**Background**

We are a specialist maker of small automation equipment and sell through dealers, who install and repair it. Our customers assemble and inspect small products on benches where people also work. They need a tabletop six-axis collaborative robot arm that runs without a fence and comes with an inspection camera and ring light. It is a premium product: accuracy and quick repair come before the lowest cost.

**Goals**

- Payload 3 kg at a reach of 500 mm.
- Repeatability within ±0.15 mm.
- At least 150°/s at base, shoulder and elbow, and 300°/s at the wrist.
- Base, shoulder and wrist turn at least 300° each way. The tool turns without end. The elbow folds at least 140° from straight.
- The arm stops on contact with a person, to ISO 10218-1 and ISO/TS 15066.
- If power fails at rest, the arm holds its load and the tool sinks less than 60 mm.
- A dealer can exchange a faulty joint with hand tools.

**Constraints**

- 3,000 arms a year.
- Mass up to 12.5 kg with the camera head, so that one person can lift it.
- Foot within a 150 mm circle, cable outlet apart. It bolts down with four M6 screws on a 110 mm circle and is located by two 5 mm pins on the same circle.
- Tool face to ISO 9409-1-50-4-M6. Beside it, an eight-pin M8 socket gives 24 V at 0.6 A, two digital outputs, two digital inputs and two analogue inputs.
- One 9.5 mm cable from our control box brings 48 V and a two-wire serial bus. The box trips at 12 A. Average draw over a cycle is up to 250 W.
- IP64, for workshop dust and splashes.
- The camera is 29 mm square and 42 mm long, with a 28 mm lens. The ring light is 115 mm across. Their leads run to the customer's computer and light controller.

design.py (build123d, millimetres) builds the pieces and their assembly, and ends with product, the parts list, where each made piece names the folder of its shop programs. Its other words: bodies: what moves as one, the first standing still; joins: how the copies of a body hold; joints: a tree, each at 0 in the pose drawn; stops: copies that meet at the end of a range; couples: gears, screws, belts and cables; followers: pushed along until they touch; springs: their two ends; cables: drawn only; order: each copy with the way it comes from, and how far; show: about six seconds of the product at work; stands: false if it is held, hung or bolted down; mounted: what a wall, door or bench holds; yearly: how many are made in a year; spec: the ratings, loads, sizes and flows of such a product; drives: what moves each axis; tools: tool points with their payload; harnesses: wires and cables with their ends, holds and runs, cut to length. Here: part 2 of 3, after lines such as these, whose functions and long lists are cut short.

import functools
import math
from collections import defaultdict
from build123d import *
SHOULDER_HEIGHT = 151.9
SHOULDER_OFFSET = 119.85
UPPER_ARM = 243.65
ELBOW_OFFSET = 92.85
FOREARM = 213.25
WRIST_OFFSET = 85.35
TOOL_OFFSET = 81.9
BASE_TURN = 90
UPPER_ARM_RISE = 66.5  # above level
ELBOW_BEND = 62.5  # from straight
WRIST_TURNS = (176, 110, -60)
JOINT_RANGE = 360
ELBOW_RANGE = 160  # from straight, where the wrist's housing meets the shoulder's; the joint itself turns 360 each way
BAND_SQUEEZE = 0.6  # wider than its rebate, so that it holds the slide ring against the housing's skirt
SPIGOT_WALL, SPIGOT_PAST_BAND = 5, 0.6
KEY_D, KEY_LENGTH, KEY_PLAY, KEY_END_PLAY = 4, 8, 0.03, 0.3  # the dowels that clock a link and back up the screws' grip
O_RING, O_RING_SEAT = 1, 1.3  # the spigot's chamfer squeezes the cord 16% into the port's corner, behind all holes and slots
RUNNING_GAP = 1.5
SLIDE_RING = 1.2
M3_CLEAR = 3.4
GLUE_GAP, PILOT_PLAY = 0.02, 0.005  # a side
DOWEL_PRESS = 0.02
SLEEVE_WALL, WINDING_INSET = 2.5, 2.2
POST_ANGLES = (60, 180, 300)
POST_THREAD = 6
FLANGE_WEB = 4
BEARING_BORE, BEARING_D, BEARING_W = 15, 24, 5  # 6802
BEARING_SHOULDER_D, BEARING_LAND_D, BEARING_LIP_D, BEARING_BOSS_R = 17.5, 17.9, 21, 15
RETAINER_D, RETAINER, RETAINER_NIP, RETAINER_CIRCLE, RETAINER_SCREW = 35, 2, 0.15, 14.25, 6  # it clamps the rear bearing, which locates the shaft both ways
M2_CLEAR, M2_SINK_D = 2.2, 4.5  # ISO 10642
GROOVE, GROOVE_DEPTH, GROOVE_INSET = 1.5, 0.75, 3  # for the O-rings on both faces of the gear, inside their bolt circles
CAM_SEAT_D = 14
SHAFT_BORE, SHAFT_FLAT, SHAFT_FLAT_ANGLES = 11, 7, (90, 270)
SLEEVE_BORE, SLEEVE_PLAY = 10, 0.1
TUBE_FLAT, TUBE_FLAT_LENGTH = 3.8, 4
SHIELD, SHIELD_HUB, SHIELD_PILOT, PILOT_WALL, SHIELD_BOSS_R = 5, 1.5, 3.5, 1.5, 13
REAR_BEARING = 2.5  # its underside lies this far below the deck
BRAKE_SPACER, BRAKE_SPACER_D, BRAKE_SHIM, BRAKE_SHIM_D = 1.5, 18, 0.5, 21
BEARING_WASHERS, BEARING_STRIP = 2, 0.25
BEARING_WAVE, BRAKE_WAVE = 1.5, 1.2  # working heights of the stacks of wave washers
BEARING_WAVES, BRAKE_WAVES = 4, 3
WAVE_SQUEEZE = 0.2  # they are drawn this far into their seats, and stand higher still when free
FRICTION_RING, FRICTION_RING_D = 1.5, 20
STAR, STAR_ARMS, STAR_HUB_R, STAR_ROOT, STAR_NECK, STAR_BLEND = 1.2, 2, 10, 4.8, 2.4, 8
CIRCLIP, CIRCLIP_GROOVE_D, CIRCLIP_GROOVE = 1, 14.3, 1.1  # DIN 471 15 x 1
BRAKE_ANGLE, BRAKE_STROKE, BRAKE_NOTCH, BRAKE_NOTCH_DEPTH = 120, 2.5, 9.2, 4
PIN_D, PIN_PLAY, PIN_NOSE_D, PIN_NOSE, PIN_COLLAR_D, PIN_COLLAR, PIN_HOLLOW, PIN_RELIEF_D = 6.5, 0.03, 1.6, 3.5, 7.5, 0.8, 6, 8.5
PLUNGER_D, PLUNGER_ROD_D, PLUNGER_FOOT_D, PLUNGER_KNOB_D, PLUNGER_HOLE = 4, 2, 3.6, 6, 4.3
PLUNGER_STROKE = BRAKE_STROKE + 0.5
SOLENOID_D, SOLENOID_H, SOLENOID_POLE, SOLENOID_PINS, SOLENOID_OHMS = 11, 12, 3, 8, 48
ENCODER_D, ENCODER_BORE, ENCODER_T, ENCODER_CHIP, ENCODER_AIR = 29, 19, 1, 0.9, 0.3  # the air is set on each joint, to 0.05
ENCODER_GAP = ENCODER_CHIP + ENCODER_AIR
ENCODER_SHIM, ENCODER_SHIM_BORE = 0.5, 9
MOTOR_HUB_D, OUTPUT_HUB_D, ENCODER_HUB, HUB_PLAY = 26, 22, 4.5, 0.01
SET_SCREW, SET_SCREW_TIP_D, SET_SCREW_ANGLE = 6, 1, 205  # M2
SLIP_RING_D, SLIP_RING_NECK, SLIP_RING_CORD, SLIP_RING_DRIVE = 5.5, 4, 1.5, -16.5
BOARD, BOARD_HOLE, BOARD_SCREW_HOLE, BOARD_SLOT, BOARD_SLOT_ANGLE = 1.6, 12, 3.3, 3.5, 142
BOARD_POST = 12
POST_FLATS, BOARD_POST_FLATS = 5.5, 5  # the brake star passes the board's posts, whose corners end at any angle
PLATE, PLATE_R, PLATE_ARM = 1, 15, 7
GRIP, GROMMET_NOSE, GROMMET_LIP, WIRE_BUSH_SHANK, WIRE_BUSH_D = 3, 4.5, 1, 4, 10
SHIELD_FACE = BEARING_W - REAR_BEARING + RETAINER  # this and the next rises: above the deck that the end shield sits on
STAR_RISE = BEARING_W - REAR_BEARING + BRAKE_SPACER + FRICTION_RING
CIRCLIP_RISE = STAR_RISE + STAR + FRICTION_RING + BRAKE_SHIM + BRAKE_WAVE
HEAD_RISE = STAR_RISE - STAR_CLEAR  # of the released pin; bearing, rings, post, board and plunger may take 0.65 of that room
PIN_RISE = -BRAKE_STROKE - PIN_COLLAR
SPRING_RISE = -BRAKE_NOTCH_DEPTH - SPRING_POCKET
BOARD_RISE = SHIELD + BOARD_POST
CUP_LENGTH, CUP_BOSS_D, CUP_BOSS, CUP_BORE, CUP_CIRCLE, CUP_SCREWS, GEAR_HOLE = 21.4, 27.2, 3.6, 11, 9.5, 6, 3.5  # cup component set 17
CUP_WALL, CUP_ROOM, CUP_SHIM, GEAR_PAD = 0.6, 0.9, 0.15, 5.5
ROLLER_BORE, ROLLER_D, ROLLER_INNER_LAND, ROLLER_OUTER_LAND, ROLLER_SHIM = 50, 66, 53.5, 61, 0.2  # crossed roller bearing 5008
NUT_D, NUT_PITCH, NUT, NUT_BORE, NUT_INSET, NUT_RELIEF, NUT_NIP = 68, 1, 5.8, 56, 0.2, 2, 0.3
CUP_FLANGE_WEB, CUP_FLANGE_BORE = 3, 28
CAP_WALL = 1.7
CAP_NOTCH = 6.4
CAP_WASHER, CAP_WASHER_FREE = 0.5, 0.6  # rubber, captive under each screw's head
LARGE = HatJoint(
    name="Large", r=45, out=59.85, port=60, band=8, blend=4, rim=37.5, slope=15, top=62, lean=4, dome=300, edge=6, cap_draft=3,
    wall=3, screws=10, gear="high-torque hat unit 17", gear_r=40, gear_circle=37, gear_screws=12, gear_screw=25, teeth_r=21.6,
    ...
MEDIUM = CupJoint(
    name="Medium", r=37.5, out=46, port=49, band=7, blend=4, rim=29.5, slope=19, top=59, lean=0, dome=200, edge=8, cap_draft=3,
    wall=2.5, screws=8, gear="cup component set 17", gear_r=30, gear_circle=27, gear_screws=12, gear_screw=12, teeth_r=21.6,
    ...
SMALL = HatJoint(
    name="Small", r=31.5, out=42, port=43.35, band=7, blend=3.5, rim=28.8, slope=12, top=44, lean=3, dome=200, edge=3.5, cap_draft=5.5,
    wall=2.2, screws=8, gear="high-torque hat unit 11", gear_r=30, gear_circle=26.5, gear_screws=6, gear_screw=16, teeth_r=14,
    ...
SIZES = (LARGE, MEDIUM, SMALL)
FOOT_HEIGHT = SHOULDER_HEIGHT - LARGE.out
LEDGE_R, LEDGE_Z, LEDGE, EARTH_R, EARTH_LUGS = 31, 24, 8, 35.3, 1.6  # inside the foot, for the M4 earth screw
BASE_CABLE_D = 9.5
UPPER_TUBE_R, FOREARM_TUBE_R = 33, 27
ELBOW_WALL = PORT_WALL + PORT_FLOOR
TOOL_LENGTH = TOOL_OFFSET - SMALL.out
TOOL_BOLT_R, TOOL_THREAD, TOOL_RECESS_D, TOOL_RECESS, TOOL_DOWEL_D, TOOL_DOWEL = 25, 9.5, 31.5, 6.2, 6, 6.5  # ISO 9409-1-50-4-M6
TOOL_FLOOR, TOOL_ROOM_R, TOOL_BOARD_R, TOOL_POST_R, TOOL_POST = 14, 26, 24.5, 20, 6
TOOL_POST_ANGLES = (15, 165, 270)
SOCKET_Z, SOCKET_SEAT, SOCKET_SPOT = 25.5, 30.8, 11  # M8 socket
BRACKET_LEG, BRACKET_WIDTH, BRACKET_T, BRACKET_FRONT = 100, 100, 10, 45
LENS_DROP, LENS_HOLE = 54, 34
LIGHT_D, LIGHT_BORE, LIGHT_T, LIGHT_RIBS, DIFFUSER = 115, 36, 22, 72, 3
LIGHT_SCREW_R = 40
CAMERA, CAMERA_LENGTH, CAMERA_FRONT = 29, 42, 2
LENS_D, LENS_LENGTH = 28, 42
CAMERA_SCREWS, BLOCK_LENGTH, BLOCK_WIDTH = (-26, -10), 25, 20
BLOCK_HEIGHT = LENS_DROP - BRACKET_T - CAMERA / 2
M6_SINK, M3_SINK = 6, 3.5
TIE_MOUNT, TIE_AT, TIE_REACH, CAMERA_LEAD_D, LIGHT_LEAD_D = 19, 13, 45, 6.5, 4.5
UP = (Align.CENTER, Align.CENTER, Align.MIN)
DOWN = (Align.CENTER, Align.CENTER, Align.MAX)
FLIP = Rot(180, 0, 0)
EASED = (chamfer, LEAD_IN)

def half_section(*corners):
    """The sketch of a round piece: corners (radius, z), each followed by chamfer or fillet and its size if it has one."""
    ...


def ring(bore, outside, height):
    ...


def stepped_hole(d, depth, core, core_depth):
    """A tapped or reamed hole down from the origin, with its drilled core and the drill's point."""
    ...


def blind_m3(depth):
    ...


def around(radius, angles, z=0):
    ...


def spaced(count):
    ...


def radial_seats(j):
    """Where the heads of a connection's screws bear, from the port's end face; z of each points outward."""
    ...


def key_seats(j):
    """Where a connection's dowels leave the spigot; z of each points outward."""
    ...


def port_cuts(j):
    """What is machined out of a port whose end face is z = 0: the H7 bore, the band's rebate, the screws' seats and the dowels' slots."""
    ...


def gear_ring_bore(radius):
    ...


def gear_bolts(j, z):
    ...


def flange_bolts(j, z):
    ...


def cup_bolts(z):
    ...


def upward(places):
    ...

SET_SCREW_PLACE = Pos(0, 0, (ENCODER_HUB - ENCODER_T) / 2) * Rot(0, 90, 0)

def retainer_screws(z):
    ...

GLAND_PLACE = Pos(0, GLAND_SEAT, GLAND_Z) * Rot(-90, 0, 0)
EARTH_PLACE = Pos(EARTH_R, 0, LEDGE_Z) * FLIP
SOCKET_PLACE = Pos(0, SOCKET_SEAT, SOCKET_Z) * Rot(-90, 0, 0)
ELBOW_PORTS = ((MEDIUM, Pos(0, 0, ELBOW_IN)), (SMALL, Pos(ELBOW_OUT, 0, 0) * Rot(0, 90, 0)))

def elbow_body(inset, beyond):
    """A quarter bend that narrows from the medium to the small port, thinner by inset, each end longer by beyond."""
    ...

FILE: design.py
def make_elbow():
    with BuildPart() as elbow:
        add(elbow_body(0, 0))
        add(elbow_body(ELBOW_WALL, 1), mode=Mode.SUBTRACT)
        for j, face in ELBOW_PORTS:
            with Locations(face):
                add(port_cuts(j), mode=Mode.SUBTRACT)
    return elbow.part


def make_tool_flange():
    with BuildPart() as flange:
        revolve(half_section(
            (0, TOOL_RECESS), (TOOL_RECESS_D / 2, TOOL_RECESS), (TOOL_RECESS_D / 2, 0, *EASED), (SMALL.r, 0, chamfer, 0.6), (SMALL.r, TOOL_LENGTH),
            (TOOL_ROOM_R, TOOL_LENGTH), (TOOL_ROOM_R, TOOL_FLOOR), (0, TOOL_FLOOR)), Axis.Z)
        with Locations([place * FLIP for place in around(TOOL_BOLT_R, spaced(4))]):
            add(stepped_hole(6, TOOL_THREAD, 5, TOOL_THREAD + 1.6), mode=Mode.SUBTRACT)
        with Locations(Pos(0, TOOL_BOLT_R, 0) * FLIP):
            add(stepped_hole(TOOL_DOWEL_D, TOOL_DOWEL, TOOL_DOWEL_D - 0.2, TOOL_DOWEL + 1), mode=Mode.SUBTRACT)
        with Locations(around(TOOL_POST_R, TOOL_POST_ANGLES, TOOL_FLOOR)):
            add(blind_m3(POST_THREAD + 1), mode=Mode.SUBTRACT)
        with Locations(SOCKET_PLACE):
            Cylinder(SOCKET_SPOT / 2, 3, align=UP, mode=Mode.SUBTRACT)
            Cylinder(4, 8, align=DOWN, mode=Mode.SUBTRACT)
        with Locations((0, 0, TOOL_LENGTH)):
            add(port_cuts(SMALL), mode=Mode.SUBTRACT)
    return flange.part


def make_tool_board():
    with BuildPart() as board:
        with BuildSketch():
            Circle(TOOL_BOARD_R)
            with Locations(around(TOOL_POST_R, TOOL_POST_ANGLES)):
                Circle(BOARD_SCREW_HOLE / 2, mode=Mode.SUBTRACT)
        extrude(amount=BOARD)
    return board.part


# ================================================================ camera head
BRACKET_SECTION = [(BRACKET_FRONT - x, -z) for x, z in (
    (BRACKET_LEG, 0), (BRACKET_LEG, BRACKET_T), (BRACKET_T, BRACKET_T), (BRACKET_T, BRACKET_LEG), (0, BRACKET_LEG), (0, 0))]
LIGHT_PLACE = Pos(BRACKET_FRONT, 0, -LENS_DROP) * Rot(0, 90, 0)


def make_camera_bracket():
    with BuildPart() as bracket:
        with BuildSketch(Plane.XZ):
            Polygon(*BRACKET_SECTION, align=None)
        extrude(amount=BRACKET_WIDTH / 2, both=True)
        with Locations([place * FLIP for place in around(TOOL_BOLT_R, spaced(4), -BRACKET_T)]):
            CounterBoreHole(3.3, 5.5, M6_SINK, BRACKET_T)
        with Locations((0, TOOL_BOLT_R, 0)):
            Hole((TOOL_DOWEL_D - DOWEL_PRESS) / 2, BRACKET_T)
        with Locations([(x, 0, 0) for x in CAMERA_SCREWS]):
            CounterBoreHole(M3_CLEAR / 2, 3.25, M3_SINK, BRACKET_T)
        with Locations(LIGHT_PLACE):
            Hole(LENS_HOLE / 2, BRACKET_T)
            with Locations(around(LIGHT_SCREW_R, spaced(4))):
                Hole(M3_CLEAR / 2, BRACKET_T)
    return bracket.part


def make_camera_block():
    with BuildPart() as block:
        with Locations((sum(CAMERA_SCREWS) / 2, 0, 0)):
            Box(BLOCK_LENGTH, BLOCK_WIDTH, BLOCK_HEIGHT, align=DOWN)
        with Locations([(x, 0, 0) for x in CAMERA_SCREWS]):
            Hole(M3_CLEAR / 2)
    return block.part


# ================================================================ bought pieces
def make_camera():
    """Its origin lies on the optical axis, below the tool's."""
    with BuildPart() as camera:
        with BuildSketch(Plane.YZ.offset(CAMERA_FRONT)):
            RectangleRounded(CAMERA, CAMERA, 2)
        extrude(amount=-CAMERA_LENGTH)
        with Locations(Plane.YZ.offset(CAMERA_FRONT)):
            Cylinder(LENS_D / 2 - 1, LENS_LENGTH, align=UP)
            with Locations((0, 0, 12), (0, 0, 26)):  # focus and iris rings
                Cylinder(LENS_D / 2, 9, align=UP)
            with Locations((0, 0, LENS_LENGTH)):
                Cone(7, 11, 3, align=DOWN, mode=Mode.SUBTRACT)
        with BuildSketch(Plane.YZ.offset(CAMERA_FRONT - CAMERA_LENGTH)):  # screw-lock plug
            RectangleRounded(22, 11, 3)
        extrude(amount=-22)
        with Locations([(x, 0, CAMERA / 2) for x in CAMERA_SCREWS]):
            Hole(1.5, 5)
    return camera.part


def make_ring_light():
    with BuildPart() as light:
        with BuildSketch():
            Circle(LIGHT_D / 2)
            Circle(LIGHT_BORE / 2 + DIFFUSER, mode=Mode.SUBTRACT)
            with Locations(around(LIGHT_D / 2, spaced(LIGHT_RIBS))):  # cooling ribs
                Rectangle(2, 2, mode=Mode.SUBTRACT)
        extrude(amount=LIGHT_T - DIFFUSER)
        with Locations(around(LIGHT_SCREW_R, spaced(4))):
            Hole(1.5, 8)
    return light.part


def make_diffuser():
    with BuildPart() as diffuser:
        add(ring(LIGHT_BORE, LIGHT_D, DIFFUSER))
        chamfer(diffuser.edges().group_by(Axis.Z)[-1], 1)
        with Locations(FLIP):
            add(ring(LIGHT_BORE, LIGHT_BORE + 2 * DIFFUSER, LIGHT_T - DIFFUSER))
        with Locations(around(LIGHT_D / 2 - 6, spaced(4), DIFFUSER)):
            Hole(2, 1.5)
    return diffuser.part


def make_tie_mount():
    with BuildPart() as mount:
        with BuildSketch(Plane.XY.offset(-1)):
            RectangleRounded(TIE_MOUNT, TIE_MOUNT, 1.5)
        extrude(amount=2.5)
        Box(8, 8, 4.5, align=UP)
        with Locations((0, 0, 1.5)):
            Box(4, 9, 1.6, align=UP, mode=Mode.SUBTRACT)
        with Locations((0, 0, -SMALL.dome)):  # its foam pad follows the cap
            Sphere(SMALL.dome, rotation=(90, 0, 0), mode=Mode.SUBTRACT)
    return mount.part


def make_cable_tie():
    """It runs round the forearm's tube and, at TIE_REACH from its axis, round the leads."""
    wrap = math.degrees(math.acos((FOREARM_TUBE_R - CAMERA_LEAD_D / 2) / TIE_REACH))
    with BuildPart() as tie:
        with BuildSketch():
            for strap, mode in ((1.2, Mode.ADD), (0, Mode.SUBTRACT)):
                large, small = FOREARM_TUBE_R + strap, CAMERA_LEAD_D / 2 + strap
                a, b = (Vector(large, 0).rotate(Axis.Z, angle) for angle in (wrap, -wrap))
                c, d = (Vector(small, 0).rotate(Axis.Z, angle) + (TIE_REACH, 0) for angle in (-wrap, wrap))
                with BuildLine():
                    ThreePointArc(a, (-large, 0), b)
                    Line(b, c)
                    ThreePointArc(c, (TIE_REACH + small, 0), d)
                    Line(d, a)
                make_face(mode=mode)
        extrude(amount=1.8, both=True)
        with Locations((TIE_REACH + CAMERA_LEAD_D / 2 + 2.5, 0)):
            Box(4.4, 6, 6)
    return tie.part


def make_lead_tie():
    with BuildPart() as tie:
        with BuildSketch(Plane.YZ):
            with Locations((LIGHT_LEAD_D / 2, 0)):
                SlotCenterToCenter(LIGHT_LEAD_D, CAMERA_LEAD_D + 2)
                SlotCenterToCenter(LIGHT_LEAD_D, CAMERA_LEAD_D, mode=Mode.SUBTRACT)
            with Locations((CAMERA_LEAD_D / 2 + LIGHT_LEAD_D + 2, 0)):
                RectangleRounded(4, 4.5, 0.8)
        extrude(amount=1.8, both=True)
    return tie.part


def make_flexspline(j):
    """A thin hat: the brim is bolted to the housing, the teeth are at the open end."""
    bore, brim = j.teeth_r - 0.6, j.gear_seat - j.brim
    with BuildPart() as hat:
        revolve(half_section(
            (bore, j.spline_face + 0.5), (j.teeth_r, j.spline_face + 0.5), (j.teeth_r, brim + 0.3), (j.spline_r + 1, brim + 0.3), (j.spline_r + 1, brim),
            (j.gear_r - PILOT_PLAY, brim), (j.gear_r - PILOT_PLAY, j.gear_seat, chamfer, 0.3), (j.spline_r + 1, j.gear_seat), (j.spline_r + 1, brim + 0.9), (bore, brim + 0.9)), Axis.Z)
        with Locations(gear_bolts(j, j.gear_seat)):
            Hole(M3_CLEAR / 2)
    return hat.part


def make_outer_ring(j):
    bore, top, middle = j.spline_r + 0.04, j.ring_face + j.ring, j.ring_face + j.ring / 2
    with BuildPart() as outer:
        revolve(half_section(
            (bore, j.ring_face), (j.gear_r - PILOT_PLAY, j.ring_face), (j.gear_r - PILOT_PLAY, top), (bore, top),
            (bore, middle + j.roller), (bore + j.roller, middle), (bore, middle - j.roller)), Axis.Z)
        with Locations(gear_bolts(j, top)):
            Hole(M3_CLEAR / 2)
    return outer.part


def make_inner_ring(j):
    low, top, middle = j.spline_face + j.spline, j.ring_face + j.ring - 0.5, j.ring_face + j.ring / 2
    with BuildPart() as inner:
        revolve(half_section(
            (j.teeth_r + 1, low), (j.spline_r, low), (j.spline_r, middle - j.roller), (j.spline_r + j.roller, middle),
            (j.spline_r, middle + j.roller), (j.spline_r, top), (j.teeth_r + 1, top)), Axis.Z)
    return inner.part


def make_circular_spline(j):
    with BuildPart() as spline:
        with Locations((0, 0, j.spline_face)):
            add(ring(2 * j.teeth_r + 0.1, 2 * j.spline_r - 0.02, j.spline))
            with Locations(flange_bolts(j, 0)):
                Hole(1.5)
    return spline.part


def make_wave_generator(j):
    low, top, outside = j.spline_face + 0.6, j.spline_face + j.spline, j.teeth_r - 0.65
    with BuildPart() as cam:
        revolve(half_section(
            (CAM_SEAT_D / 2, low), (outside, low, chamfer, 0.3), (outside, top, chamfer, 0.3), (outside - 1, top), (outside - 1, top - 0.8), (outside - 3, top - 0.8),
            (outside - 3, top), (9.5, top), (9.5, j.cam_stop), (CAM_SEAT_D / 2, j.cam_stop)), Axis.Z)
    return cam.part


def make_cup(j):
    """A thin cup: the teeth are at the open end, and the boss in its floor is bolted to the output."""
    bore, skin = j.teeth_r - CUP_WALL, j.cup_floor - CUP_WALL
    with BuildPart() as cup:
        revolve(half_section(
            (CUP_BORE / 2, j.cup_face), (CUP_BOSS_D / 2, j.cup_face), (CUP_BOSS_D / 2, skin), (j.teeth_r, skin, fillet, 2 * CUP_WALL), (j.teeth_r, j.cam_stop),
            (bore, j.cam_stop), (bore, j.cup_floor, fillet, CUP_WALL), (CUP_BORE / 2, j.cup_floor)), Axis.Z)
        with Locations(cup_bolts(j.cup_floor)):
            Hole(GEAR_HOLE / 2)
    return cup.part


def make_cup_spline(j):
    with BuildPart() as spline:
        revolve(half_section(
            (j.teeth_r + 0.05, j.spline_face), (j.gear_r - PILOT_PLAY, j.spline_face), (j.gear_r - PILOT_PLAY, j.gear_seat, *EASED), (j.teeth_r + 0.05, j.gear_seat)), Axis.Z)
        with Locations(gear_bolts(j, j.gear_seat)):
            Hole(GEAR_HOLE / 2)
    return spline.part


def make_cup_cam(j):
    low, top, outside = j.spline_face, j.cam_stop, j.teeth_r - CUP_WALL - 0.05
    with BuildPart() as cam:
        revolve(half_section(
            (CAM_SEAT_D / 2, low - 3), (9.5, low - 3), (9.5, low), (outside - 3, low), (outside - 3, low + 0.8), (outside - 1, low + 0.8), (outside - 1, low),
            (outside, low, chamfer, 0.3), (outside, top, chamfer, 0.3), (CAM_SEAT_D / 2, top)), Axis.Z)
    return cam.part


def make_roller_outer(j):
    race, middle = (ROLLER_BORE + ROLLER_D) / 4 + 0.04, j.ring_face + j.ring / 2
    with BuildPart() as outer:
        revolve(half_section(
            (race, j.ring_face), (ROLLER_D / 2, j.ring_face, *EASED), (ROLLER_D / 2, j.ring_top, *EASED), (race, j.ring_top),
            (race, middle + j.roller), (race + j.roller, middle), (race, middle - j.roller)), Axis.Z)
    return outer.part


def make_roller_inner(j):
    race, middle = (ROLLER_BORE + ROLLER_D) / 4, j.ring_face + j.ring / 2
    with BuildPart() as inner:
        revolve(half_section(
            (ROLLER_BORE / 2, j.ring_face, *EASED), (race, j.ring_face), (race, middle - j.roller), (race + j.roller, middle),
            (race, middle + j.roller), (race, j.ring_top), (ROLLER_BORE / 2, j.ring_top, *EASED)), Axis.Z)
    return inner.part


def make_roller_shim():
    """Its thickness is chosen so that the inner ring is nipped by 0.02 when the flange sits on the hub."""
    return ring(ROLLER_BORE + 0.1, ROLLER_INNER_LAND, ROLLER_SHIM)


def make_friction_shim():
    """With its friction of 0.5, the cup's six screws carry 105 N m."""
    with BuildPart() as shim:
        add(ring(CUP_BORE + 0.2, CUP_BOSS_D - 0.2, CUP_SHIM))
        with Locations(cup_bolts(0)):
            Hole(GEAR_HOLE / 2)
    return shim.part


def make_stator(j):
    return ring(2 * j.gap_r, 2 * j.stator_r, j.stack)


def make_winding(j):
    bore, outside = j.gap_r + 0.5, j.stator_r - WINDING_INSET
    with BuildPart() as winding:
        revolve(half_section((bore, 0), (outside, 0), (outside, j.winding, fillet, 1.2), (bore, j.winding, fillet, 1.2)), Axis.Z)
    return winding.part


def make_rotor(j):
    return ring(j.rotor_bore, 2 * j.gap_r - 1, j.stack)


def make_bearing_inner(bore, land, width):
    with BuildPart() as inner:
        add(ring(bore, land, width))
        with Locations((0, 0, 0.3 * width)):  # raceway
            add(ring(land - (land - bore) / 4, land + 1, 0.4 * width), mode=Mode.SUBTRACT)
    return inner.part


def make_bearing_outer(bore, land, lip, outside, width):
    with BuildPart() as outer:
        add(ring(lip, outside, width))
        for inset, inside in ((0.3, land + 0.1), (0.3 * width + 0.03, land - (land - bore) / 4 + 0.06)):  # shields, then the row of balls
            with Locations((0, 0, inset)):
                add(ring(inside, lip, width - 2 * inset))
    return outer.part


def make_lip_seal(bore, outside, width):
    lip, rim = bore / 2, outside / 2 + 0.04
    with BuildPart() as seal:
        revolve(half_section(
            (lip + 0.5, 0), (rim, 0), (rim, width), (rim - 1, width), (rim - 1, 1), (lip + 1.3, 1), (lip + 0.9, width - 0.6), (lip, width - 0.6), (lip, width - 1.4)), Axis.Z)
    return seal.part


def make_o_ring(bore, cord):
    with BuildPart() as seal:
        Torus((bore + cord) / 2, cord / 2)
    return seal.part


def make_brake_shim():
    """Its thickness is chosen at the run-in, to set the torque at which the brake slips. It lies above the star, whose height it leaves alone."""
    return ring(BEARING_BORE + 0.1, BRAKE_SHIM_D, BRAKE_SHIM)


def make_brake_spacer():
    return ring(BEARING_BORE + 0.1, BRAKE_SPACER_D, BRAKE_SPACER)


def make_encoder_shim():
    return ring(ENCODER_SHIM_BORE, BEARING_BORE - 0.1, ENCODER_SHIM)


def make_cap_washer():
    return ring(3, CAP_NOTCH - 0.4, CAP_WASHER_FREE)


def wave_washer(bore, outside, strip, waves, count, fitted):
    """One of count washers that lie nested, wave in wave."""
    crest = (fitted + WAVE_SQUEEZE - count * strip) / 2
    rims = [Edge.make_spline([Vector(d / 2, 0, crest * (1 - math.cos(math.radians(waves * angle)))).rotate(Axis.Z, angle) for angle in range(0, 360, 15)],
                             periodic=True) for d in (bore, outside)]
    with BuildPart() as washer:
        extrude(Face.make_surface_from_curves(*rims), amount=strip, dir=(0, 0, 1))
    return washer.part


def make_brake_washer(j):
    return wave_washer(BEARING_BORE + 0.4, FRICTION_RING_D, j.wave_strip, BRAKE_WAVES, j.wave_washers, BRAKE_WAVE)


def make_bearing_washer():
    return wave_washer(BEARING_LIP_D, BEARING_D - 0.2, BEARING_STRIP, BEARING_WAVES, BEARING_WASHERS, BEARING_WAVE)


def make_circlip():
    inner = CIRCLIP_GROOVE_D / 2
    with BuildPart() as clip:
        with BuildSketch():
            with Locations((0, 0.4)):
                Circle(inner + 1.8)
            with Locations((-3.3, -8), (3.3, -8)):
                RectangleRounded(3.4, 4.4, 1)
                Circle(0.85, mode=Mode.SUBTRACT)
            Circle(inner, mode=Mode.SUBTRACT)
            Rectangle(3.3, 12, align=(Align.CENTER, Align.MAX), mode=Mode.SUBTRACT)
        extrude(amount=CIRCLIP)
    return clip.part


def make_encoder_ring():
    return ring(ENCODER_BORE, ENCODER_D, ENCODER_T)


def make_solenoid():
    with BuildPart() as solenoid:
        Cylinder(SOLENOID_D / 2, SOLENOID_H, align=UP)
        chamfer(solenoid.edges().group_by(Axis.Z)[-1], 0.6)
        with Locations((0, 0, SOLENOID_H)):
            CounterBoreHole(PLUNGER_ROD_D / 2 + 0.05, PLUNGER_D / 2 + 0.04, SOLENOID_H - SOLENOID_POLE)
        with GridLocations(0, SOLENOID_PINS, 1, 2):
            Cylinder(0.4, 3, align=DOWN)
    return solenoid.part


def make_plunger():
    """It runs through the solenoid, whose base is z = 0: its foot only touches the brake pin, and a finger on its knob frees the brake without power."""
    core, rod, foot, knob = PLUNGER_D / 2, PLUNGER_ROD_D / 2, PLUNGER_FOOT_D / 2, PLUNGER_KNOB_D / 2
    low, clip, neck = HEAD_RISE + PIN_NOSE - BOARD_RISE - BOARD, -PLUNGER_STROKE, SOLENOID_H + 0.5
    with BuildPart() as plunger:
        revolve(half_section(
            (0, low), (foot, low), (foot, low + 0.8), (rod, low + 0.8), (rod, clip - 0.5), (foot, clip - 0.5), (foot, clip), (rod, clip),
            (rod, SOLENOID_POLE), (core, SOLENOID_POLE), (core, neck), (knob, neck), (knob, neck + 1, *EASED), (0, neck + 1)), Axis.Z)
    return plunger.part


def post_sizes(length):
    """A hexagon post's width across flats, stud length and thread depth."""
    flats, stud = (BOARD_POST_FLATS, 10) if length == BOARD_POST else (POST_FLATS, 6)
    return flats, stud, min(length - 1.5, 6)


def make_post(length):
    flats, stud, depth = post_sizes(length)
    with BuildPart() as post:
        with BuildSketch():
            RegularPolygon(flats / 2, 6, major_radius=False, rotation=30)
        extrude(amount=length)
        Cylinder(1.5, stud, align=DOWN)
        with Locations((0, 0, length)):
            Hole(1.5, depth)
    return post.part


def make_cap_screw(d, length):
    head, key = {3: (5.5, 2.5), 4: (7, 3), 6: (10, 5)}[d]
    with BuildPart() as screw:
        revolve(half_section((0, -length), (d / 2, -length, chamfer, 0.1 * d), (d / 2, 0), (head / 2, 0), (head / 2, d, chamfer, 0.1 * d), (0, d)), Axis.Z)
        with BuildSketch(Plane.XY.offset(d)):
            RegularPolygon(key / 2, 6, major_radius=False)
        extrude(amount=-0.55 * d, mode=Mode.SUBTRACT)
    return screw.part


def make_button_screw(length):
    with BuildPart() as screw:
        with BuildSketch(Plane.XZ):
            with BuildLine():
                Polyline((1.3, 1.65), (0, 1.65), (0, -length), (1.15, -length), (1.5, 0.35 - length), (1.5, 0), (2.85, 0), (2.85, 0.25))
                RadiusArc((2.85, 0.25), (1.3, 1.65), -3)
            make_face()
        revolve(axis=Axis.Z)
        with BuildSketch(Plane.XY.offset(1.65)):
            RegularPolygon(1, 6, major_radius=False)
        extrude(amount=-1.1, mode=Mode.SUBTRACT)
    return screw.part


def make_sunk_screw():
    head = M2_SINK_D / 2
    with BuildPart() as screw:
        revolve(half_section((0, -RETAINER_SCREW), (1, -RETAINER_SCREW, chamfer, 0.2), (1, 1 - head), (head, 0), (0, 0)), Axis.Z)
        with BuildSketch():
            RegularPolygon(0.65, 6, major_radius=False)
        extrude(amount=-0.8, mode=Mode.SUBTRACT)
    return screw.part


def make_set_screw(tip):
    with BuildPart() as screw:
        revolve(half_section((0, -SET_SCREW), (1, -SET_SCREW, chamfer, 1 - tip / 2), (1, 0), (0, 0)), Axis.Z)
        with BuildSketch():
            RegularPolygon(0.45, 6, major_radius=False)
        extrude(amount=-1.5, mode=Mode.SUBTRACT)
    return screw.part


def make_dowel(d, length):
    with BuildPart() as dowel:
        Cylinder(d / 2, length, align=UP)
        chamfer(dowel.edges().filter_by(GeomType.CIRCLE), 0.1 * d)
    return dowel.part


def make_grommet(j):
    """Its sleeve grips the wires, so that the joint's twist stays off the plug."""
    grip, waist, lip, top = j.grip_d / 2, j.plate_hole / 2, j.plate_hole / 2 + 2, PLATE + GROMMET_NOSE
    with BuildPart() as grommet:
        revolve(half_section(
            (grip + 0.8, -GROMMET_LIP), (lip, -GROMMET_LIP, fillet, 0.6), (lip, 0), (waist, 0), (waist, PLATE), (lip, PLATE), (lip, PLATE + 1.5, fillet, 0.6),
            (grip + 2, PLATE + 1.5), (grip + 1.8, top, fillet, 0.6), (grip, top), (grip, top - GRIP)), Axis.Z)
    return grommet.part


def make_slip_ring_case():
    """Its flange lies on the wire plate; the capsule hangs in the wire tube."""
    neck, capsule = SMALL.plate_hole / 2 - 0.1, SLIP_RING_D / 2
    with BuildPart() as case:
        revolve(half_section((0, 1), (6.5, 1), (6.5, 0), (neck, 0), (neck, -2), (capsule, -2), (capsule, -14), (1.54, -14), (1.54, -4), (0, -4)), Axis.Z)
    return case.part


def make_slip_ring_rotor():
    """An O-ring on its neck turns it with the wire tube, and spares its bearings the tube's run-out."""
    capsule, neck, high, low = SLIP_RING_D / 2, SLIP_RING_NECK / 2, SLIP_RING_DRIVE + 1, SLIP_RING_DRIVE - 1
    with BuildPart() as rotor:
        revolve(half_section(
            (0, -4.1), (1.5, -4.1), (1.5, -14.3), (capsule, -14.3), (capsule, high), (neck, high), (neck, low), (capsule, low), (capsule, -19, *EASED), (0, -19)), Axis.Z)
    return rotor.part


def make_cable_gland():
    bore = BASE_CABLE_D / 2
    with BuildPart() as gland:
        revolve(half_section((5, -7), (8, -7, chamfer, 0.7), (8, 0), (9.3, 0), (9.3, 5), (8, 5), (8, 6.5), (9.1, 6.5), (9.1, 23, fillet, 4), (bore, 23), (bore, 8), (5, 8)), Axis.Z)
        for z, height in ((0.8, 4.2), (6.5, 8)):
            with BuildSketch(Plane.XY.offset(z)):
                RegularPolygon(9.5, 6, major_radius=False)
                Circle(7, mode=Mode.SUBTRACT)
            extrude(amount=height)
    return gland.part


def make_tool_socket():
    with BuildPart() as socket:
        revolve(half_section((0, -5), (4, -5, *EASED), (4, 0), (5, 0), (5, 2, chamfer, 0.3), (4, 2), (4, 8, *EASED), (2.9, 8), (2.9, 3), (0, 3)), Axis.Z)
        with Locations(Pos(0, 0, 3), *around(1.9, spaced(7), 3)):
            Cylinder(0.3, 4, align=UP)
    return socket.part


# ================================================================ pieces
GREY, BLUE, BRIGHT = "#8a8886 paint", "#a9cde4 plastic", "aluminium"
WROUGHT = "aluminium 6061-T6"
PIECES = {}


def made(name, material, finish, **more):
    PIECES[name] = {"folder": name.lower().replace(" ", "_"), "material": material, "finish": finish, **more}


def bought(name, sold_as, material, finish, grams, **more):
    PIECES[name] = {"bought": sold_as, "material": material, "finish": finish, "grams": grams, **more}


def point(frame, x=0, y=0, z=0):
    return [round(v, 4) for v in (frame * Pos(x, y, z)).position]


def way(frame, x=0, y=0, z=0):
    return [round(v, 7) for v in ((frame * Pos(x, y, z)).position - frame.position).normalized()]


def threads(places, depth, d=3, pitch=0.5, male=False):
    return [{"male": male, "d": d, "pitch": pitch, "from": point(place), "to": point(place, z=depth)} for place in places]

# rated and peak N m and degrees a second at the joint; the gear's average, repeated and momentary limits; the motor's N m all day and its amps
# at the joint's rating; N of each brake washer; grams of the gear's and the motor's parts.
# With 0.03 N m of drag on their shafts and gears of 65%, the motors give 57, 25.4 and 7.9 N m; weight and payload ask 37.2, 18.7 and 5.7.
# The brakes slip at 53, 31 and 10 N m (friction 0.18). At 6060 rpm a gap of the star takes 4.5 ms to pass, and the pin is fully up after 3.2;
# the star's own 0.05 J then strike it with 425 N, and bend the arm to 1130 MPa of the 1400 that it springs back from.
RATINGS = {
    LARGE: dict(rated=39, peak=56, speed=180, gear=(39, 56, 143), motor=0.9, amps=4, washer=55, gear_grams=(70, 250, 145, 65, 50), motor_grams=(185, 42, 105)),
    MEDIUM: dict(rated=24, peak=28, speed=180, gear=(39, 54, 110), motor=0.42, amps=3.3, washer=32, gear_grams=(30, 42, 38, 75, 45), motor_grams=(80, 16, 49)),
    SMALL: dict(rated=7, peak=12, speed=360, gear=(7, 12, 25), motor=0.15, amps=1.7, washer=32, gear_grams=(24, 93, 59, 31, 16), motor_grams=(57, 11, 19)),
}
GEAR_PARTS = ("flexspline", "bearing outer ring", "bearing inner ring", "circular spline", "wave generator")

for j in SIZES:
    made(f"{j.name} housing", "aluminium A380", GREY)
    made(f"{j.name} cap", "PP", BLUE)
    made(f"{j.name} gasket", "foam", "grey rubber")
    made(f"{j.name} band", "rubber NBR", "black rubber")
    made(f"{j.name} slide ring", "acetal (POM)", "#d8d8d4 plastic")
    made(f"{j.name} output flange", "aluminium 7075-T6", BRIGHT)
    made(f"{j.name} wire tube", "stainless steel 304", "stainless steel")
    made(f"{j.name} motor shaft", "alloy steel 42CrMo4", "steel")
    made(f"{j.name} end shield", WROUGHT, BRIGHT)
    made(f"{j.name} joint board", "FR4", "green")
    made(f"{j.name} wire plate", "aluminium 5052-H32", BRIGHT)
    made(f"{j.name} brake star", "spring steel", "steel")
    limits = "{} N m average, {} N m peak, {} N m momentary".format(*RATINGS[j]["gear"])
    if j is MEDIUM:
        gear = f"strain wave reducer, {j.gear}, 100 to 1, solid cam bored {CAM_SEAT_D} H7 to order, 24 N m rated, {limits}"
        bearing = f"slim crossed roller bearing {ROLLER_BORE} x {ROLLER_D} x {j.ring}, sealed on both sides, 7.2 kN and 205 N m static"
    else:
        gear = bearing = f"strain wave reducer, {j.gear} with sealed crossed roller bearing of {2 * j.gear_r} mm, 200 and 202 teeth, {limits}"
    for part, grams in zip(GEAR_PARTS, RATINGS[j]["gear_grams"]):
        bought(f"{j.name} {part}", bearing if part.startswith("bearing") else gear, "alloy steel", "bright steel", grams)
    motor = f"frameless torque motor {2 * j.stator_r} x {j.stack}, bore {j.rotor_bore}, 48 V, {RATINGS[j]['motor']} N m"
    stack_grams, winding_grams, rotor_grams = RATINGS[j]["motor_grams"]
    bought(f"{j.name} stator", motor, "laminated silicon steel", "steel", stack_grams)
    bought(f"{j.name} winding", motor, "copper, potted", "copper", winding_grams)
    bought(f"{j.name} rotor", motor, "steel ring with neodymium magnets", "nickel", rotor_grams)
    wave = f"wave spring washer 15.4 x {FRICTION_RING_D} x {j.wave_strip}, {RATINGS[j]['washer']} N at 0.9 mm of travel"
    bought(f"{j.name} brake wave washer", wave, "spring steel", "blackened steel", 0.3, flexible=True)
    for name, bore in (("O-ring", 2 * (j.bore - O_RING)), ("flange O-ring", gear_ring_bore(j.flange_ring_r))):
        PIECES[f"{j.name} {name}"] = {"bought": f"ORING {bore:g}x{O_RING}"}
for j in (LARGE, SMALL):
    PIECES[f"{j.name} circular spline"]["threads"] = threads(flange_bolts(j, j.spline_face), j.spline)
    PIECES[f"{j.name} brim O-ring"] = {"bought": f"ORING {gear_ring_bore(j.brim_ring_r):g}x{O_RING}"}
PIECES["Medium housing"]["threads"] = threads([Pos(0, 0, MEDIUM.skirt_end)], MEDIUM.thread_end - MEDIUM.skirt_end, NUT_D, NUT_PITCH)
made("Ring nut", WROUGHT, BRIGHT, threads=threads([Pos()], NUT, NUT_D, NUT_PITCH, male=True))
made("Gear hub", "aluminium 7075-T6", BRIGHT)
made("Cup clamp", "aluminium 7075-T6", BRIGHT)
made("Bearing retainer", "steel DC01", "zinc steel")
made("Bearing sleeve", WROUGHT, BRIGHT)
made("Last joint board", "FR4", "green")
made("Wire bush", "rubber NBR", "black rubber")
made("Large wire bush", "rubber NBR", "black rubber")
made("Friction ring", "sintered bronze", "bronze")
made("Brake pin", "alloy steel 42CrMo4", "steel")
made("Brake spring", "spring steel", "steel")
made("Motor encoder hub", WROUGHT, BRIGHT)
made("Output encoder hub", WROUGHT, BRIGHT)
made("Foot", WROUGHT, BRIGHT)
made("Foot cover", "aluminium 5052-H32", BRIGHT)
made("Foot gasket", "foam", "grey rubber")
made("Upper arm tube", WROUGHT, BRIGHT)
made("Forearm tube", WROUGHT, BRIGHT)
made("Elbow", "aluminium A356", GREY)
made("Tool flange", WROUGHT, BRIGHT)
made("Tool board", "FR4", "green")
made("Camera bracket", "aluminium 6063-T6", BRIGHT)
made("Camera block", WROUGHT, BRIGHT)
POST_LENGTHS = (6, 8, 11, 12)
for length in POST_LENGTHS:
    flats, stud, depth = post_sizes(length)
    bought(f"Post {length}", f"male-female hexagon standoff M3 x {length} + {stud}, {flats} across flats, brass", "brass", "nickel", 0.3 + 0.19 * length,
           threads=threads([Pos()], -stud, male=True) + threads([Pos(0, 0, length)], -depth))
for size in ("M3x8", "M3x12", "M3x16", "M3x25", "M3x40", "M4x8", "M6x12"):
    PIECES[f"Screw {size}"] = {"bought": f"ISO4762 {size}"}
PIECES["Button screw M3x6"] = {"bought": "ISO7380 M3x6"}
PIECES["Button screw M3x5"] = {"bought": "ISO7380 M3x5", "finish": "zinc steel"}
PIECES["Bright button screw M3x6"] = {"bought": "ISO7380 M3x6", "finish": "zinc steel"}
PIECES["Retainer screw"] = {"bought": f"ISO10642 M2x{RETAINER_SCREW}"}
PIECES["Motor hub screw"] = {"bought": f"ISO4026 M2x{SET_SCREW}"}
PIECES["Link dowel"] = {"bought": f"ISO2338 {KEY_D}x{KEY_LENGTH}"}
PIECES["Slip ring O-ring"] = {"bought": f"ORING {SLIP_RING_NECK}x{SLIP_RING_CORD}"}
PIECES["Dowel"] = {"bought": "ISO2338 6x12"}
PIECES["Shaft bearing inner"] = {"bought": "BEARING 6802"}
PIECES["Shaft bearing outer"] = {"bought": "BEARING 6802"}
bought("Shaft seal", "rotary shaft seal 15 x 21 x 3, springless low-drag lip, fkm", "rubber FKM", "black rubber", 1.3)
bought("Nose seal", "rotary shaft seal 14 x 20 x 3, springless low-drag lip, fkm", "rubber FKM", "black rubber", 1.2)
bought("Bearing wave washer", "wave spring washer 21 x 23.8 x 0.25, 35 N at 1.2 mm of travel", "spring steel", "blackened steel", 0.2, flexible=True)
bought("Set screw", "set screw with cup point ISO 4029 M2 x 6, socket 0.9", "steel, 45H", "black steel", 0.1, threads=threads([Pos()], 1 - SET_SCREW, 2, 0.4, male=True))
for part, grams in (("inner", 0.4), ("outer", 0.6)):
    bought(f"Tube bearing {part}", "miniature ball bearing MR128 ZZ, 8 x 12 x 3.5", "bearing steel", "bright steel", grams)
bought("Brake shim", "shim ring DIN 988 15 x 21 x 0.5, steel, graded 0.3 to 0.7", "steel", "steel", 0.65)
bought("Brake spacer", "ground spacer ring 15 x 18 x 1.5, steel", "steel", "steel", 0.9)
bought("Encoder shim", "shim ring DIN 988 9 x 15 x 0.5, steel, graded 0.1 to 0.9", "steel", "steel", 0.45)
bought("Roller shim", "shim ring 50 x 53.5 x 0.2, steel, graded 0.1 to 0.4 in steps of 0.02", "steel", "steel", 0.45)
bought("Friction shim", "diamond-coated friction shim for the cup's boss of a size 17 gear, 11 x 27 x 0.15", "steel", "nickel", 0.5)
bought("Cap washer", "captive sealing washer 3 x 6 x 0.6, epdm", "rubber EPDM", "black rubber", 0.02)
bought("Circlip", "shaft circlip DIN 471 15 x 1, groove 14.3 x 1.1", "spring steel", "blackened steel", 0.7, flexible=True)
bought("Encoder ring", "magnetic encoder ring 29 x 19, axial nonius tracks, absolute 18 bit", "ferrite on steel", "dark grey", 2)
SOLENOID = f"tubular push solenoid actuator 11 x 12 with flat pole, through plunger and solder pins, 12 V, 3 W, {SOLENOID_OHMS} ohms, 1150 turns, class F, 1.6 N at 2.5 mm with 0.7 A, 1 W to hold, bears 48 V for 0.1 s in 10 s"
bought("Brake solenoid", SOLENOID, "steel and copper", "zinc steel", 6)
bought("Solenoid plunger", SOLENOID, "soft iron", "nickel", 1.6)
for name, j, grams in (("Grommet", SMALL, 0.4), ("Large grommet", LARGE, 0.5)):
    bought(name, f"rubber sleeve grommet for a {j.plate_hole} mm hole, {j.plate_hole} x {j.grip_d}, 1 mm panel", "rubber", "black rubber", grams, flexible=True)
for part in ("case", "rotor"):
    bought(f"Slip ring {part}", "capsule slip ring 5.5 mm, 5 ways, 48 V, 1.5 A", "plastic and gold contacts", "black plastic", 1.5)
bought("Cable gland", f"black nylon cable gland M16 x 1.5 for a tapped hole, tightened on {BASE_CABLE_D} mm, IP68", "pa6", "black plastic", 6.4, threads=threads([Pos()], -7, 16, 1.5, male=True))
bought("Tool socket", "circular connector M8 A, 8 pins, panel, with leads, 30 V, 1.5 A", "brass", "nickel", 4, threads=threads([Pos()], -5, 8, 1, male=True))
bought("Camera", "USB machine vision camera 29 x 29 with C-mount lens and lead, 5 V, 3 W", "aluminium", "#26262a paint", 150,
       threads=threads([Pos(x, 0, CAMERA / 2) for x in CAMERA_SCREWS], -5))
RING_LIGHT = "LED ring light 115 x 36, white, with lead, 24 V, 8 W"
bought("Ring light", RING_LIGHT, "aluminium", "#3a3836 paint", 210, threads=threads(around(LIGHT_SCREW_R, spaced(4)), 8))
bought("Ring light diffuser", RING_LIGHT, "acrylic", "white plastic", 30)
bought("Tie mount", "self-adhesive cable tie mount 19 x 19", "nylon", "white plastic", 1)
bought("Lead tie", "cable tie 3.6 x 100, nylon, 180 N", "nylon", "black plastic", 0.3, flexible=True)
bought("Cable tie", "cable tie 3.6 x 300, nylon, 180 N", "nylon", "black plastic", 1, flexible=True)

# ================================================================ where each copy sits, and the order of assembly
J1 = Pos(0, 0, SHOULDER_HEIGHT) * Rot(0, 0, BASE_TURN)
J2 = J1 * Pos(SHOULDER_OFFSET, 0, 0) * Rot(0, 90, 0) * Rot(0, 0, 90 + UPPER_ARM_RISE)
J3 = J2 * Pos(UPPER_ARM, 0, 0) * Rot(0, 0, 180)
ELBOW = J3 * Pos(0, 0, -ELBOW_OFFSET) * Rot(0, 0, 180 - ELBOW_BEND)
J4 = ELBOW * Pos(FOREARM, 0, 0) * Rot(0, 180, 0)
J5 = J4 * Pos(0, 0, -WRIST_OFFSET) * Rot(0, 0, WRIST_TURNS[0]) * Rot(0, -90, 0)
J6 = J5 * Pos(0, 0, -WRIST_OFFSET) * Rot(0, 0, WRIST_TURNS[1]) * Rot(0, -90, 0)
TOOL = J6 * Pos(0, 0, -TOOL_OFFSET) * Rot(0, 0, WRIST_TURNS[2])
UPPER_TUBE_PLACE = J2 * LARGE.port_face
FOREARM_TUBE_PLACE = ELBOW * ELBOW_PORTS[1][1]
UPPER_TUBE_PORTS = ((LARGE, UPPER_TUBE_PLACE), (MEDIUM, J3 * MEDIUM.port_face))
FOREARM_TUBE_PORTS = ((SMALL, FOREARM_TUBE_PLACE), (SMALL, J4 * SMALL.port_face))

LINKS = ("foot", "shoulder link", "upper arm", "forearm", "wrist link 1", "wrist link 2", "tool")
# axis: size, housing's frame, the port that its output sits in, the housing's link, the output's link
AXES = {
    "base": (LARGE, J1, Pos(0, 0, FOOT_HEIGHT), LINKS[1], LINKS[0]),
    "shoulder": (LARGE, J2, J1 * LARGE.port_face, LINKS[2], LINKS[1]),
    "elbow": (MEDIUM, J3, ELBOW * ELBOW_PORTS[0][1], LINKS[2], LINKS[3]),
    "wrist 1": (SMALL, J4, J5 * SMALL.port_face, LINKS[3], LINKS[4]),
    "wrist 2": (SMALL, J5, J6 * SMALL.port_face, LINKS[4], LINKS[5]),
    "wrist 3": (SMALL, J6, TOOL * Pos(0, 0, TOOL_LENGTH), LINKS[5], LINKS[6]),
}
PLACES = defaultdict(list)
BODIES = defaultdict(list, {link: [] for link in LINKS})
JOINS, JOINTS, COUPLES, DRIVES, STOPS, SPRINGS, FOLLOWERS, ORDER = [], [], [], [], [], [], [], []
BOARDS, WINDINGS, GRIPS = {"tool": "Tool board-1"}, {}, {}


def copy(piece, body, place):
    PLACES[piece].append(place)
    BODIES[body].append(f"{piece}-{len(PLACES[piece])}")
    return BODIES[body][-1]


def copies(piece, body, frame, places):
    return [copy(piece, body, frame * place) for place in places]


def nested(seat, strip, count):
    return [Pos(0, 0, seat - WAVE_SQUEEZE / 2 + k * strip) for k in range(count)]


def join(kind, first, *others):
    JOINS.extend([other, first, kind] for other in others)


def steps(direction, *puts, travel=130):
    """One step for each copy, or list of copies, all from one direction."""
    return [{"put": put if isinstance(put, list) else [put], "from": direction, "travel": travel} for put in puts]


def aside(name, first, later):
    return {"group": name, "steps": [{"put": [first]}, *later]}


def press_dowels(holder, body, j, port):
    """The steps that press a spigot's two dowels in, flush with its inside."""
    seats = [port * seat * Pos(0, 0, -SPIGOT_WALL) for seat in key_seats(j)]
    dowels = [copy("Link dowel", body, seat) for seat in seats]
    join("press", holder, *dowels)
    return [step for seat, dowel in zip(seats, dowels) for step in steps(way(seat, z=1), dowel, travel=10)]


def build_tube(piece, body, near, far):
    """A tube with the dowels of both its spigots; near and far are each a joint size and its port."""
    tube = copy(piece, body, near[1])
    ORDER.append(aside(piece.lower(), tube, press_dowels(tube, body, *near) + press_dowels(tube, body, *far)))
    return f"@{piece.lower()}"


def gear_parts(axis, *bodies):
    """Places the GEAR_PARTS, each on its body."""
    j, frame, port, _, output = AXES[axis]
    return [copy(f"{j.name} {part}", body, port * Pos(0, 0, j.out) if body == output else frame) for part, body in zip(GEAR_PARTS, bodies)]


def fit_hat_gear(axis, flange, tube, nose_seal):
    """Gives the gear's parts, the piece that holds the wire bush, and the steps until the output flange is ready to go on."""
    j, frame, port, case, output = AXES[axis]
    up, down = way(frame, z=1), way(frame, z=-1)
    gear = gear_parts(axis, case, case, output, output, f"{axis} rotor")
    screws = copies(f"Screw M3x{j.gear_screw}", case, frame, upward(gear_bolts(j, j.ring_face)))
    brim_ring = copy(f"{j.name} brim O-ring", case, frame * Pos(0, 0, j.gear_seat + GROOVE_DEPTH / 2))
    flange_ring = copy(f"{j.name} flange O-ring", output, frame * Pos(0, 0, j.flange_face - GROOVE_DEPTH / 2))
    join("press", flange, tube, nose_seal)
    return gear, tube, [
        *steps(down, brim_ring, gear, screws),
        aside(f"{axis} output", flange, press_dowels(flange, output, j, port) + steps(up, tube, nose_seal, flange_ring))]


def fit_cup_gear(axis, flange, tube, nose_seal):
    """The same for the bare set: cam and spline go in first, then cup, hub and bearing as a cartridge."""
    j, frame, port, case, output = AXES[axis]
    turned, up, down = port * Pos(0, 0, j.out), way(frame, z=1), way(frame, z=-1)
    gear = cup, outer, inner, spline, cam = gear_parts(axis, output, case, output, case, f"{axis} rotor")
    screws = copies(f"Screw M3x{j.gear_screw}", case, frame, upward(gear_bolts(j, j.spline_face)))
    hub, clamp = copy("Gear hub", output, turned), copy("Cup clamp", output, turned)
    friction_shim = copy("Friction shim", output, turned * Pos(0, 0, j.cup_face - CUP_SHIM))
    cup_screws = copies("Screw M3x16", output, turned, upward(cup_bolts(j.flange_face)))
    nut = copy("Ring nut", case, frame * Pos(0, 0, j.ring_face - NUT))
    shim = copy("Roller shim", output, turned * Pos(0, 0, j.ring_face - ROLLER_SHIM))
    flange_ring = copy(f"{j.name} flange O-ring", output, frame * Pos(0, 0, j.flange_face + GROOVE_DEPTH / 2))
    join("press", clamp, tube, nose_seal)
    return gear, clamp, [
        *steps(down, [cam, spline], screws),
        aside(f"{axis} clamp", clamp, steps(up, tube, nose_seal)),
        aside(f"{axis} cartridge", hub, steps(down, [outer, inner]) + steps(up, friction_shim, cup, f"@{axis} clamp") + steps(down, cup_screws)),
        *steps(down, f"@{axis} cartridge", nut, shim, flange_ring),
        aside(f"{axis} output", flange, press_dowels(flange, output, j, port))]


def build_joint(axis):
    """Places all that is inside one joint, and builds it aside as a module."""
    j, frame, port, case, output = AXES[axis]
    size, rotor, pin_body, plunger_body = j.name, f"{axis} rotor", f"{axis} brake pin", f"{axis} brake plunger"
    turned, deck = port * Pos(0, 0, j.out), frame * Pos(0, 0, j.deck)
    brake = deck * around(j.pin_r, [BRAKE_ANGLE])[0]
    up, down = way(frame, z=1), way(frame, z=-1)

    def at(z):
        return frame * Pos(0, 0, z)

    # motor: the rear bearing is clamped in the end shield; the front one slides in the housing, on wave washers that preload both
    housing = copy(f"{size} housing", case, frame)
    seal = copy("Shaft seal", case, at(j.bulkhead) * FLIP)
    front, rear = ([copy("Shaft bearing outer", case, at(z)), copy("Shaft bearing inner", rotor, at(z))] for z in (j.bearing_seat, j.deck - REAR_BEARING))
    stator = copy(f"{size} stator", case, at(j.stack_seat))
    windings = [copy(f"{size} winding", case, place) for place in (at(j.stack_top), at(j.stack_seat) * FLIP)]
    flat_to_port = Rot(0, 0, -SHAFT_FLAT_ANGLES[0])
    shaft = copy(f"{size} motor shaft", rotor, frame * flat_to_port)
    magnets = copy(f"{size} rotor", rotor, at(j.stack_seat))
    tube_bearing = [copy(f"Tube bearing {part}", body, at(j.tube_bearing)) for part, body in (("outer", rotor), ("inner", output))]
    sleeve = copy("Bearing sleeve", rotor, at(j.shaft_top - SLEEVE_PLAY) * FLIP)
    preload = copies("Bearing wave washer", case, frame, nested(j.washer_seat, BEARING_STRIP, BEARING_WASHERS))
    shield = copy(f"{size} end shield", case, deck)
    retainer = copy("Bearing retainer", case, deck * Pos(0, 0, SHIELD_FACE - RETAINER))
    sunk_screws = copies("Retainer screw", case, deck, retainer_screws(SHIELD_FACE))
    board_posts = copies(f"Post {BOARD_POST}", case, deck, around(j.post_r, POST_ANGLES, SHIELD))
    join("press", housing, seal, shield)
    join("glue", housing, stator)
    join("glue", shaft, magnets)
    join("press", shaft, front[1], rear[1], tube_bearing[0])  # on the bench: the shaft's far end stands on an anvil, and the ram bears on the tight ring only

    # gear and output; the screws are class 12.9, at 1.8 N m in the housing and 2.1 N m in the output, tightened while the shaft turns, so that the gear centres itself
    flange = copy(f"{size} output flange", output, turned)
    tube = copy(f"{size} wire tube", output, frame * Rot(0, 0, SET_SCREW_ANGLE))
    nose_seal = copy("Nose seal", output, at(j.nose_seal))
    fit_gear, web = (fit_cup_gear, CUP_FLANGE_WEB) if j is MEDIUM else (fit_hat_gear, FLANGE_WEB)
    gear, bush_holder, gear_steps = fit_gear(axis, flange, tube, nose_seal)
    flange_screws = copies("Screw M3x8", output, turned, upward(flange_bolts(j, j.flange_face - web)))
    slide_ring = copy(f"{size} slide ring", output, port * Pos(0, 0, RUNNING_GAP - SLIDE_RING))
    join("press", shaft, gear[4])

    # brake, drawn released: wave washers grip the star between two bronze rings that the shaft's flats drive; it slips only in a hard stop
    spacer = copy("Brake spacer", rotor, deck * Pos(0, 0, BEARING_W - REAR_BEARING))
    rings = [copy("Friction ring", rotor, deck * flat_to_port * Pos(0, 0, z)) for z in (STAR_RISE - FRICTION_RING, STAR_RISE + STAR)]
    star = copy(f"{size} brake star", f"{axis} brake star", deck * Pos(0, 0, STAR_RISE))
    shim = copy("Brake shim", rotor, deck * Pos(0, 0, STAR_RISE + STAR + FRICTION_RING))
    waves = copies(f"{size} brake wave washer", rotor, deck, nested(CIRCLIP_RISE - BRAKE_WAVE, j.wave_strip, j.wave_washers))
    circlip = copy("Circlip", rotor, deck * Pos(0, 0, CIRCLIP_RISE))
    pin = copy("Brake pin", pin_body, brake * Pos(0, 0, PIN_RISE))
    spring = copy("Brake spring", case, brake * Pos(0, 0, SPRING_RISE))
    solenoid = copy("Brake solenoid", case, brake * Pos(0, 0, BOARD_RISE + BOARD))
    plunger = copy("Solenoid plunger", plunger_body, brake * Pos(0, 0, BOARD_RISE + BOARD))

    # encoders, one on each face of the board, and the plate over them. Two opposite heads read the output's ring, which cancels its run-out;
    encoder_shim = copy("Encoder shim", rotor, at(j.shaft_top))
    motor_hub_place = at(j.board_z - ENCODER_GAP - ENCODER_HUB)
    motor_hub = copy("Motor encoder hub", rotor, motor_hub_place)
    motor_screw = copy("Motor hub screw", rotor, motor_hub_place * SET_SCREW_PLACE * Pos(0, 0, SHAFT_FLAT + SET_SCREW))
    motor_ring = copy("Encoder ring", rotor, at(j.shaft_top + ENCODER_SHIM))
    board = copy("Last joint board" if axis == "wrist 3" else f"{size} joint board", case, at(j.board_z))
    hub_place = at(j.tube_top) * Rot(0, 0, SET_SCREW_ANGLE) * FLIP
    output_hub = copy("Output encoder hub", output, hub_place)
    set_screw = copy("Set screw", output, hub_place * SET_SCREW_PLACE * Pos(0, 0, TUBE_FLAT + SET_SCREW))
    output_ring = copy("Encoder ring", output, at(j.board_top + ENCODER_GAP))
    plate_posts = copies(f"Post {j.plate_post}", case, frame, around(j.post_r, POST_ANGLES, j.board_top))
    plate = copy(f"{size} wire plate", case, at(j.plate_z))
    cap_posts = copies(f"Post {j.cap_post}", case, frame, around(j.post_r, POST_ANGLES, j.plate_z + PLATE))
    gasket = copy(f"{size} gasket", case, frame * j.rim_plane.location)
    join("glue", motor_hub, motor_ring)
    join("glue", output_hub, output_ring)
    join("solder", board, solenoid)
    join("glue", housing, gasket)  # by its adhesive back
    if axis == "wrist 3":
        slip_ring = [copy(f"Slip ring {part}", body, at(j.plate_z + PLATE)) for part, body in (("case", case), ("rotor", output))]
        driver = copy("Slip ring O-ring", output, at(j.plate_z + PLATE + SLIP_RING_DRIVE))
        join("glue", plate, slip_ring[0])
        join("press", driver, slip_ring[1], tube)  # the rubber grips by its squeeze, and pulls out by hand
        centre = [{"group": "slip ring", "steps": [{"put": slip_ring}, {"put": [driver], "in_place": "opened"}]}, *steps(up, "@slip ring")]
    else:
        upper, lower = ("Grommet", "Wire bush") if j is SMALL else ("Large grommet", "Large wire bush")
        GRIPS[axis] = grommet, bush = copy(upper, case, at(j.plate_z)), copy(lower, output, at(j.wire_exit))
        join("press", bush_holder, bush)
        centre = steps(up, grommet) + steps(down, bush)
    BOARDS[axis], WINDINGS[axis] = board, windings[0]

    ORDER.append(aside(f"{axis} joint", housing, [
        *steps(down, seal), *steps(up, [stator, *windings]),
        aside(f"{axis} shield", shield, steps(up, rear, retainer, sunk_screws)),
        aside(f"{axis} shaft", shaft, steps(down, front) + steps(up, tube_bearing, magnets, f"@{axis} shield")),
        *steps(up, *preload, spring, pin, f"@{axis} shaft", board_posts),
        *gear_steps, *steps(down, slide_ring, f"@{axis} output", flange_screws),
        aside(f"{axis} motor encoder", motor_hub, steps(up, motor_ring)),
        *steps(up, sleeve, spacer, rings[0], star, rings[1], shim, *waves, circlip, encoder_shim, f"@{axis} motor encoder"),
        *steps(way(frame, x=1), motor_screw, travel=8),
        aside(f"{axis} board", board, steps(up, [solenoid, plunger])),
        aside(f"{axis} encoder", output_hub, steps(down, output_ring)),
        *steps(up, f"@{axis} board", plate_posts, f"@{axis} encoder"),
        *steps(way(hub_place, x=1), set_screw, travel=8), *steps(up, plate, cap_posts), *centre, *steps(up, gasket)]))

    parent, child = sorted((case, output), key=LINKS.index)
    line = {"at": point(frame, z=j.ring_face + j.ring / 2), "axis": up}
    limits = {"elbow": {"range": [ELBOW_BEND - ELBOW_RANGE, ELBOW_BEND + ELBOW_RANGE]}, "wrist 3": {}}.get(axis, {"range": [-JOINT_RANGE, JOINT_RANGE]})
    JOINTS.append({"name": axis, "type": "hinge", "on": parent, "moves": child, **line, **limits})
    JOINTS.append({"name": f"{axis} motor", "type": "hinge", "on": case, "moves": rotor, **line})
    JOINTS.append({"name": f"{axis} brake slip", "type": "hinge", "on": rotor, "moves": f"{axis} brake star", "at": point(deck, z=STAR_RISE), "axis": up,
                   "holds_by": [rings[1], star]})
    for name, body, z, stroke in (("brake", plunger_body, BOARD_RISE + SOLENOID_H / 2, PLUNGER_STROKE), ("brake catch", pin_body, SHIELD / 2, BRAKE_STROKE)):
        JOINTS.append({"name": f"{axis} {name}", "type": "slide", "on": case, "moves": body, "at": point(brake, z=z), "axis": up, "range": [0, stroke]})
    FOLLOWERS.append({"joint": f"{axis} brake catch", "between": [pin, plunger], "toward": 1})
    COUPLES.append({"follows": f"{axis} motor", "drive": axis, "ratio": j.ratio if child == output else -j.ratio,
                    "between": [gear[4], gear[3] if gear[3] in BODIES[child] else gear[0]], "unit": True})
    DRIVES.append({"joint": axis, "by": [stator, magnets], "brake": True, **{key: RATINGS[j][key] for key in ("rated", "peak", "speed")}})
    DRIVES.append({"joint": f"{axis} brake", "by": [solenoid, plunger], "rated": 1.6, "peak": 2.5, "speed": 100})
    STOPS.append({"joint": f"{axis} brake", "at": 0, "between": [plunger, solenoid]})
    STOPS.append({"joint": f"{axis} brake", "at": PLUNGER_STROKE, "between": [plunger, solenoid]})
    SPRINGS.append({"copy": spring, "from": [case, point(brake, z=SPRING_RISE)], "to": [pin_body, point(brake, z=PIN_RISE + PIN_HOLLOW)]})
    return f"@{axis} joint"


def connect(what, side, j, port, body, running=True):
    """Lays the O-ring, slides the next part home along a port's axis, drives the radial screws at 1.3 N m and stretches the band over them."""
    o_ring = copy(f"{j.name} O-ring", body, port * Pos(0, 0, 0.4 * O_RING - j.port_depth))
    ORDER.extend(steps(way(port, z=side), o_ring, what, travel=25))
    for seat in radial_seats(j):
        ORDER.extend(steps(way(port * seat, z=1), copy("Button screw M3x6", body, port * seat), travel=15))
    squeeze = BAND_SQUEEZE - running * (RUNNING_GAP - SLIDE_RING)
    ORDER.append({"put": [copy(f"{j.name} band", body, port * Pos(0, 0, -j.band - squeeze / 2))], "in_place": "opened"})  # a closed ring, stretched on


def close_joint(axis):
    j, frame, _, case, _ = AXES[axis]
    cap = copy(f"{j.name} cap", case, frame)
    washers = copies("Cap washer", case, frame, around(j.post_r, POST_ANGLES, j.cap_seat + CAP_WALL))
    screws = copies("Bright button screw M3x6", case, frame, around(j.post_r, POST_ANGLES, j.cap_seat + CAP_WALL + CAP_WASHER))
    ORDER.extend(steps(way(frame, z=1), cap, washers, screws, travel=50))
    return cap


# All threads in metal are set with threadlocker, which also seals the tapped holes that go through.
ORDER.append({"put": [copy("Foot", "foot", Pos())]})
ORDER.extend(steps([0, 1, 0], copy("Cable gland", "foot", GLAND_PLACE), travel=20))
ORDER.extend(steps([0, 0, -1], copy("Screw M4x8", "foot", EARTH_PLACE * Pos(0, 0, EARTH_LUGS)), travel=35))
connect(build_joint("base"), 1, LARGE, AXES["base"][2], "foot")
connect(build_joint("shoulder"), 1, LARGE, AXES["shoulder"][2], "shoulder link")
connect(build_tube("Upper arm tube", "upper arm", *UPPER_TUBE_PORTS), 1, *UPPER_TUBE_PORTS[0], "upper arm", running=False)
connect(build_joint("elbow"), -1, *UPPER_TUBE_PORTS[1], "upper arm", running=False)
connect(copy("Elbow", "forearm", ELBOW), -1, MEDIUM, AXES["elbow"][2], "forearm")
connect(build_tube("Forearm tube", "forearm", *FOREARM_TUBE_PORTS), 1, *FOREARM_TUBE_PORTS[0], "forearm", running=False)
connect(build_joint("wrist 1"), -1, *FOREARM_TUBE_PORTS[1], "forearm", running=False)
connect(build_joint("wrist 2"), -1, SMALL, AXES["wrist 1"][2], "wrist link 1")
connect(build_joint("wrist 3"), -1, SMALL, AXES["wrist 2"][2], "wrist link 2")
ORDER.append(aside("tool end", copy("Tool flange", "tool", TOOL), [
    *steps(way(TOOL, z=1),
           copies(f"Post {TOOL_POST}", "tool", TOOL, around(TOOL_POST_R, TOOL_POST_ANGLES, TOOL_FLOOR)),
           copy("Tool board", "tool", TOOL * Pos(0, 0, TOOL_FLOOR + TOOL_POST)),
           copies("Button screw M3x5", "tool", TOOL, around(TOOL_POST_R, TOOL_POST_ANGLES, TOOL_FLOOR + TOOL_POST + BOARD))),
    *steps(way(TOOL, y=1), copy("Tool socket", "tool", TOOL * SOCKET_PLACE))]))
connect("@tool end", -1, SMALL, AXES["wrist 3"][2], "tool")
CAPS = {axis: close_joint(axis) for axis in AXES}
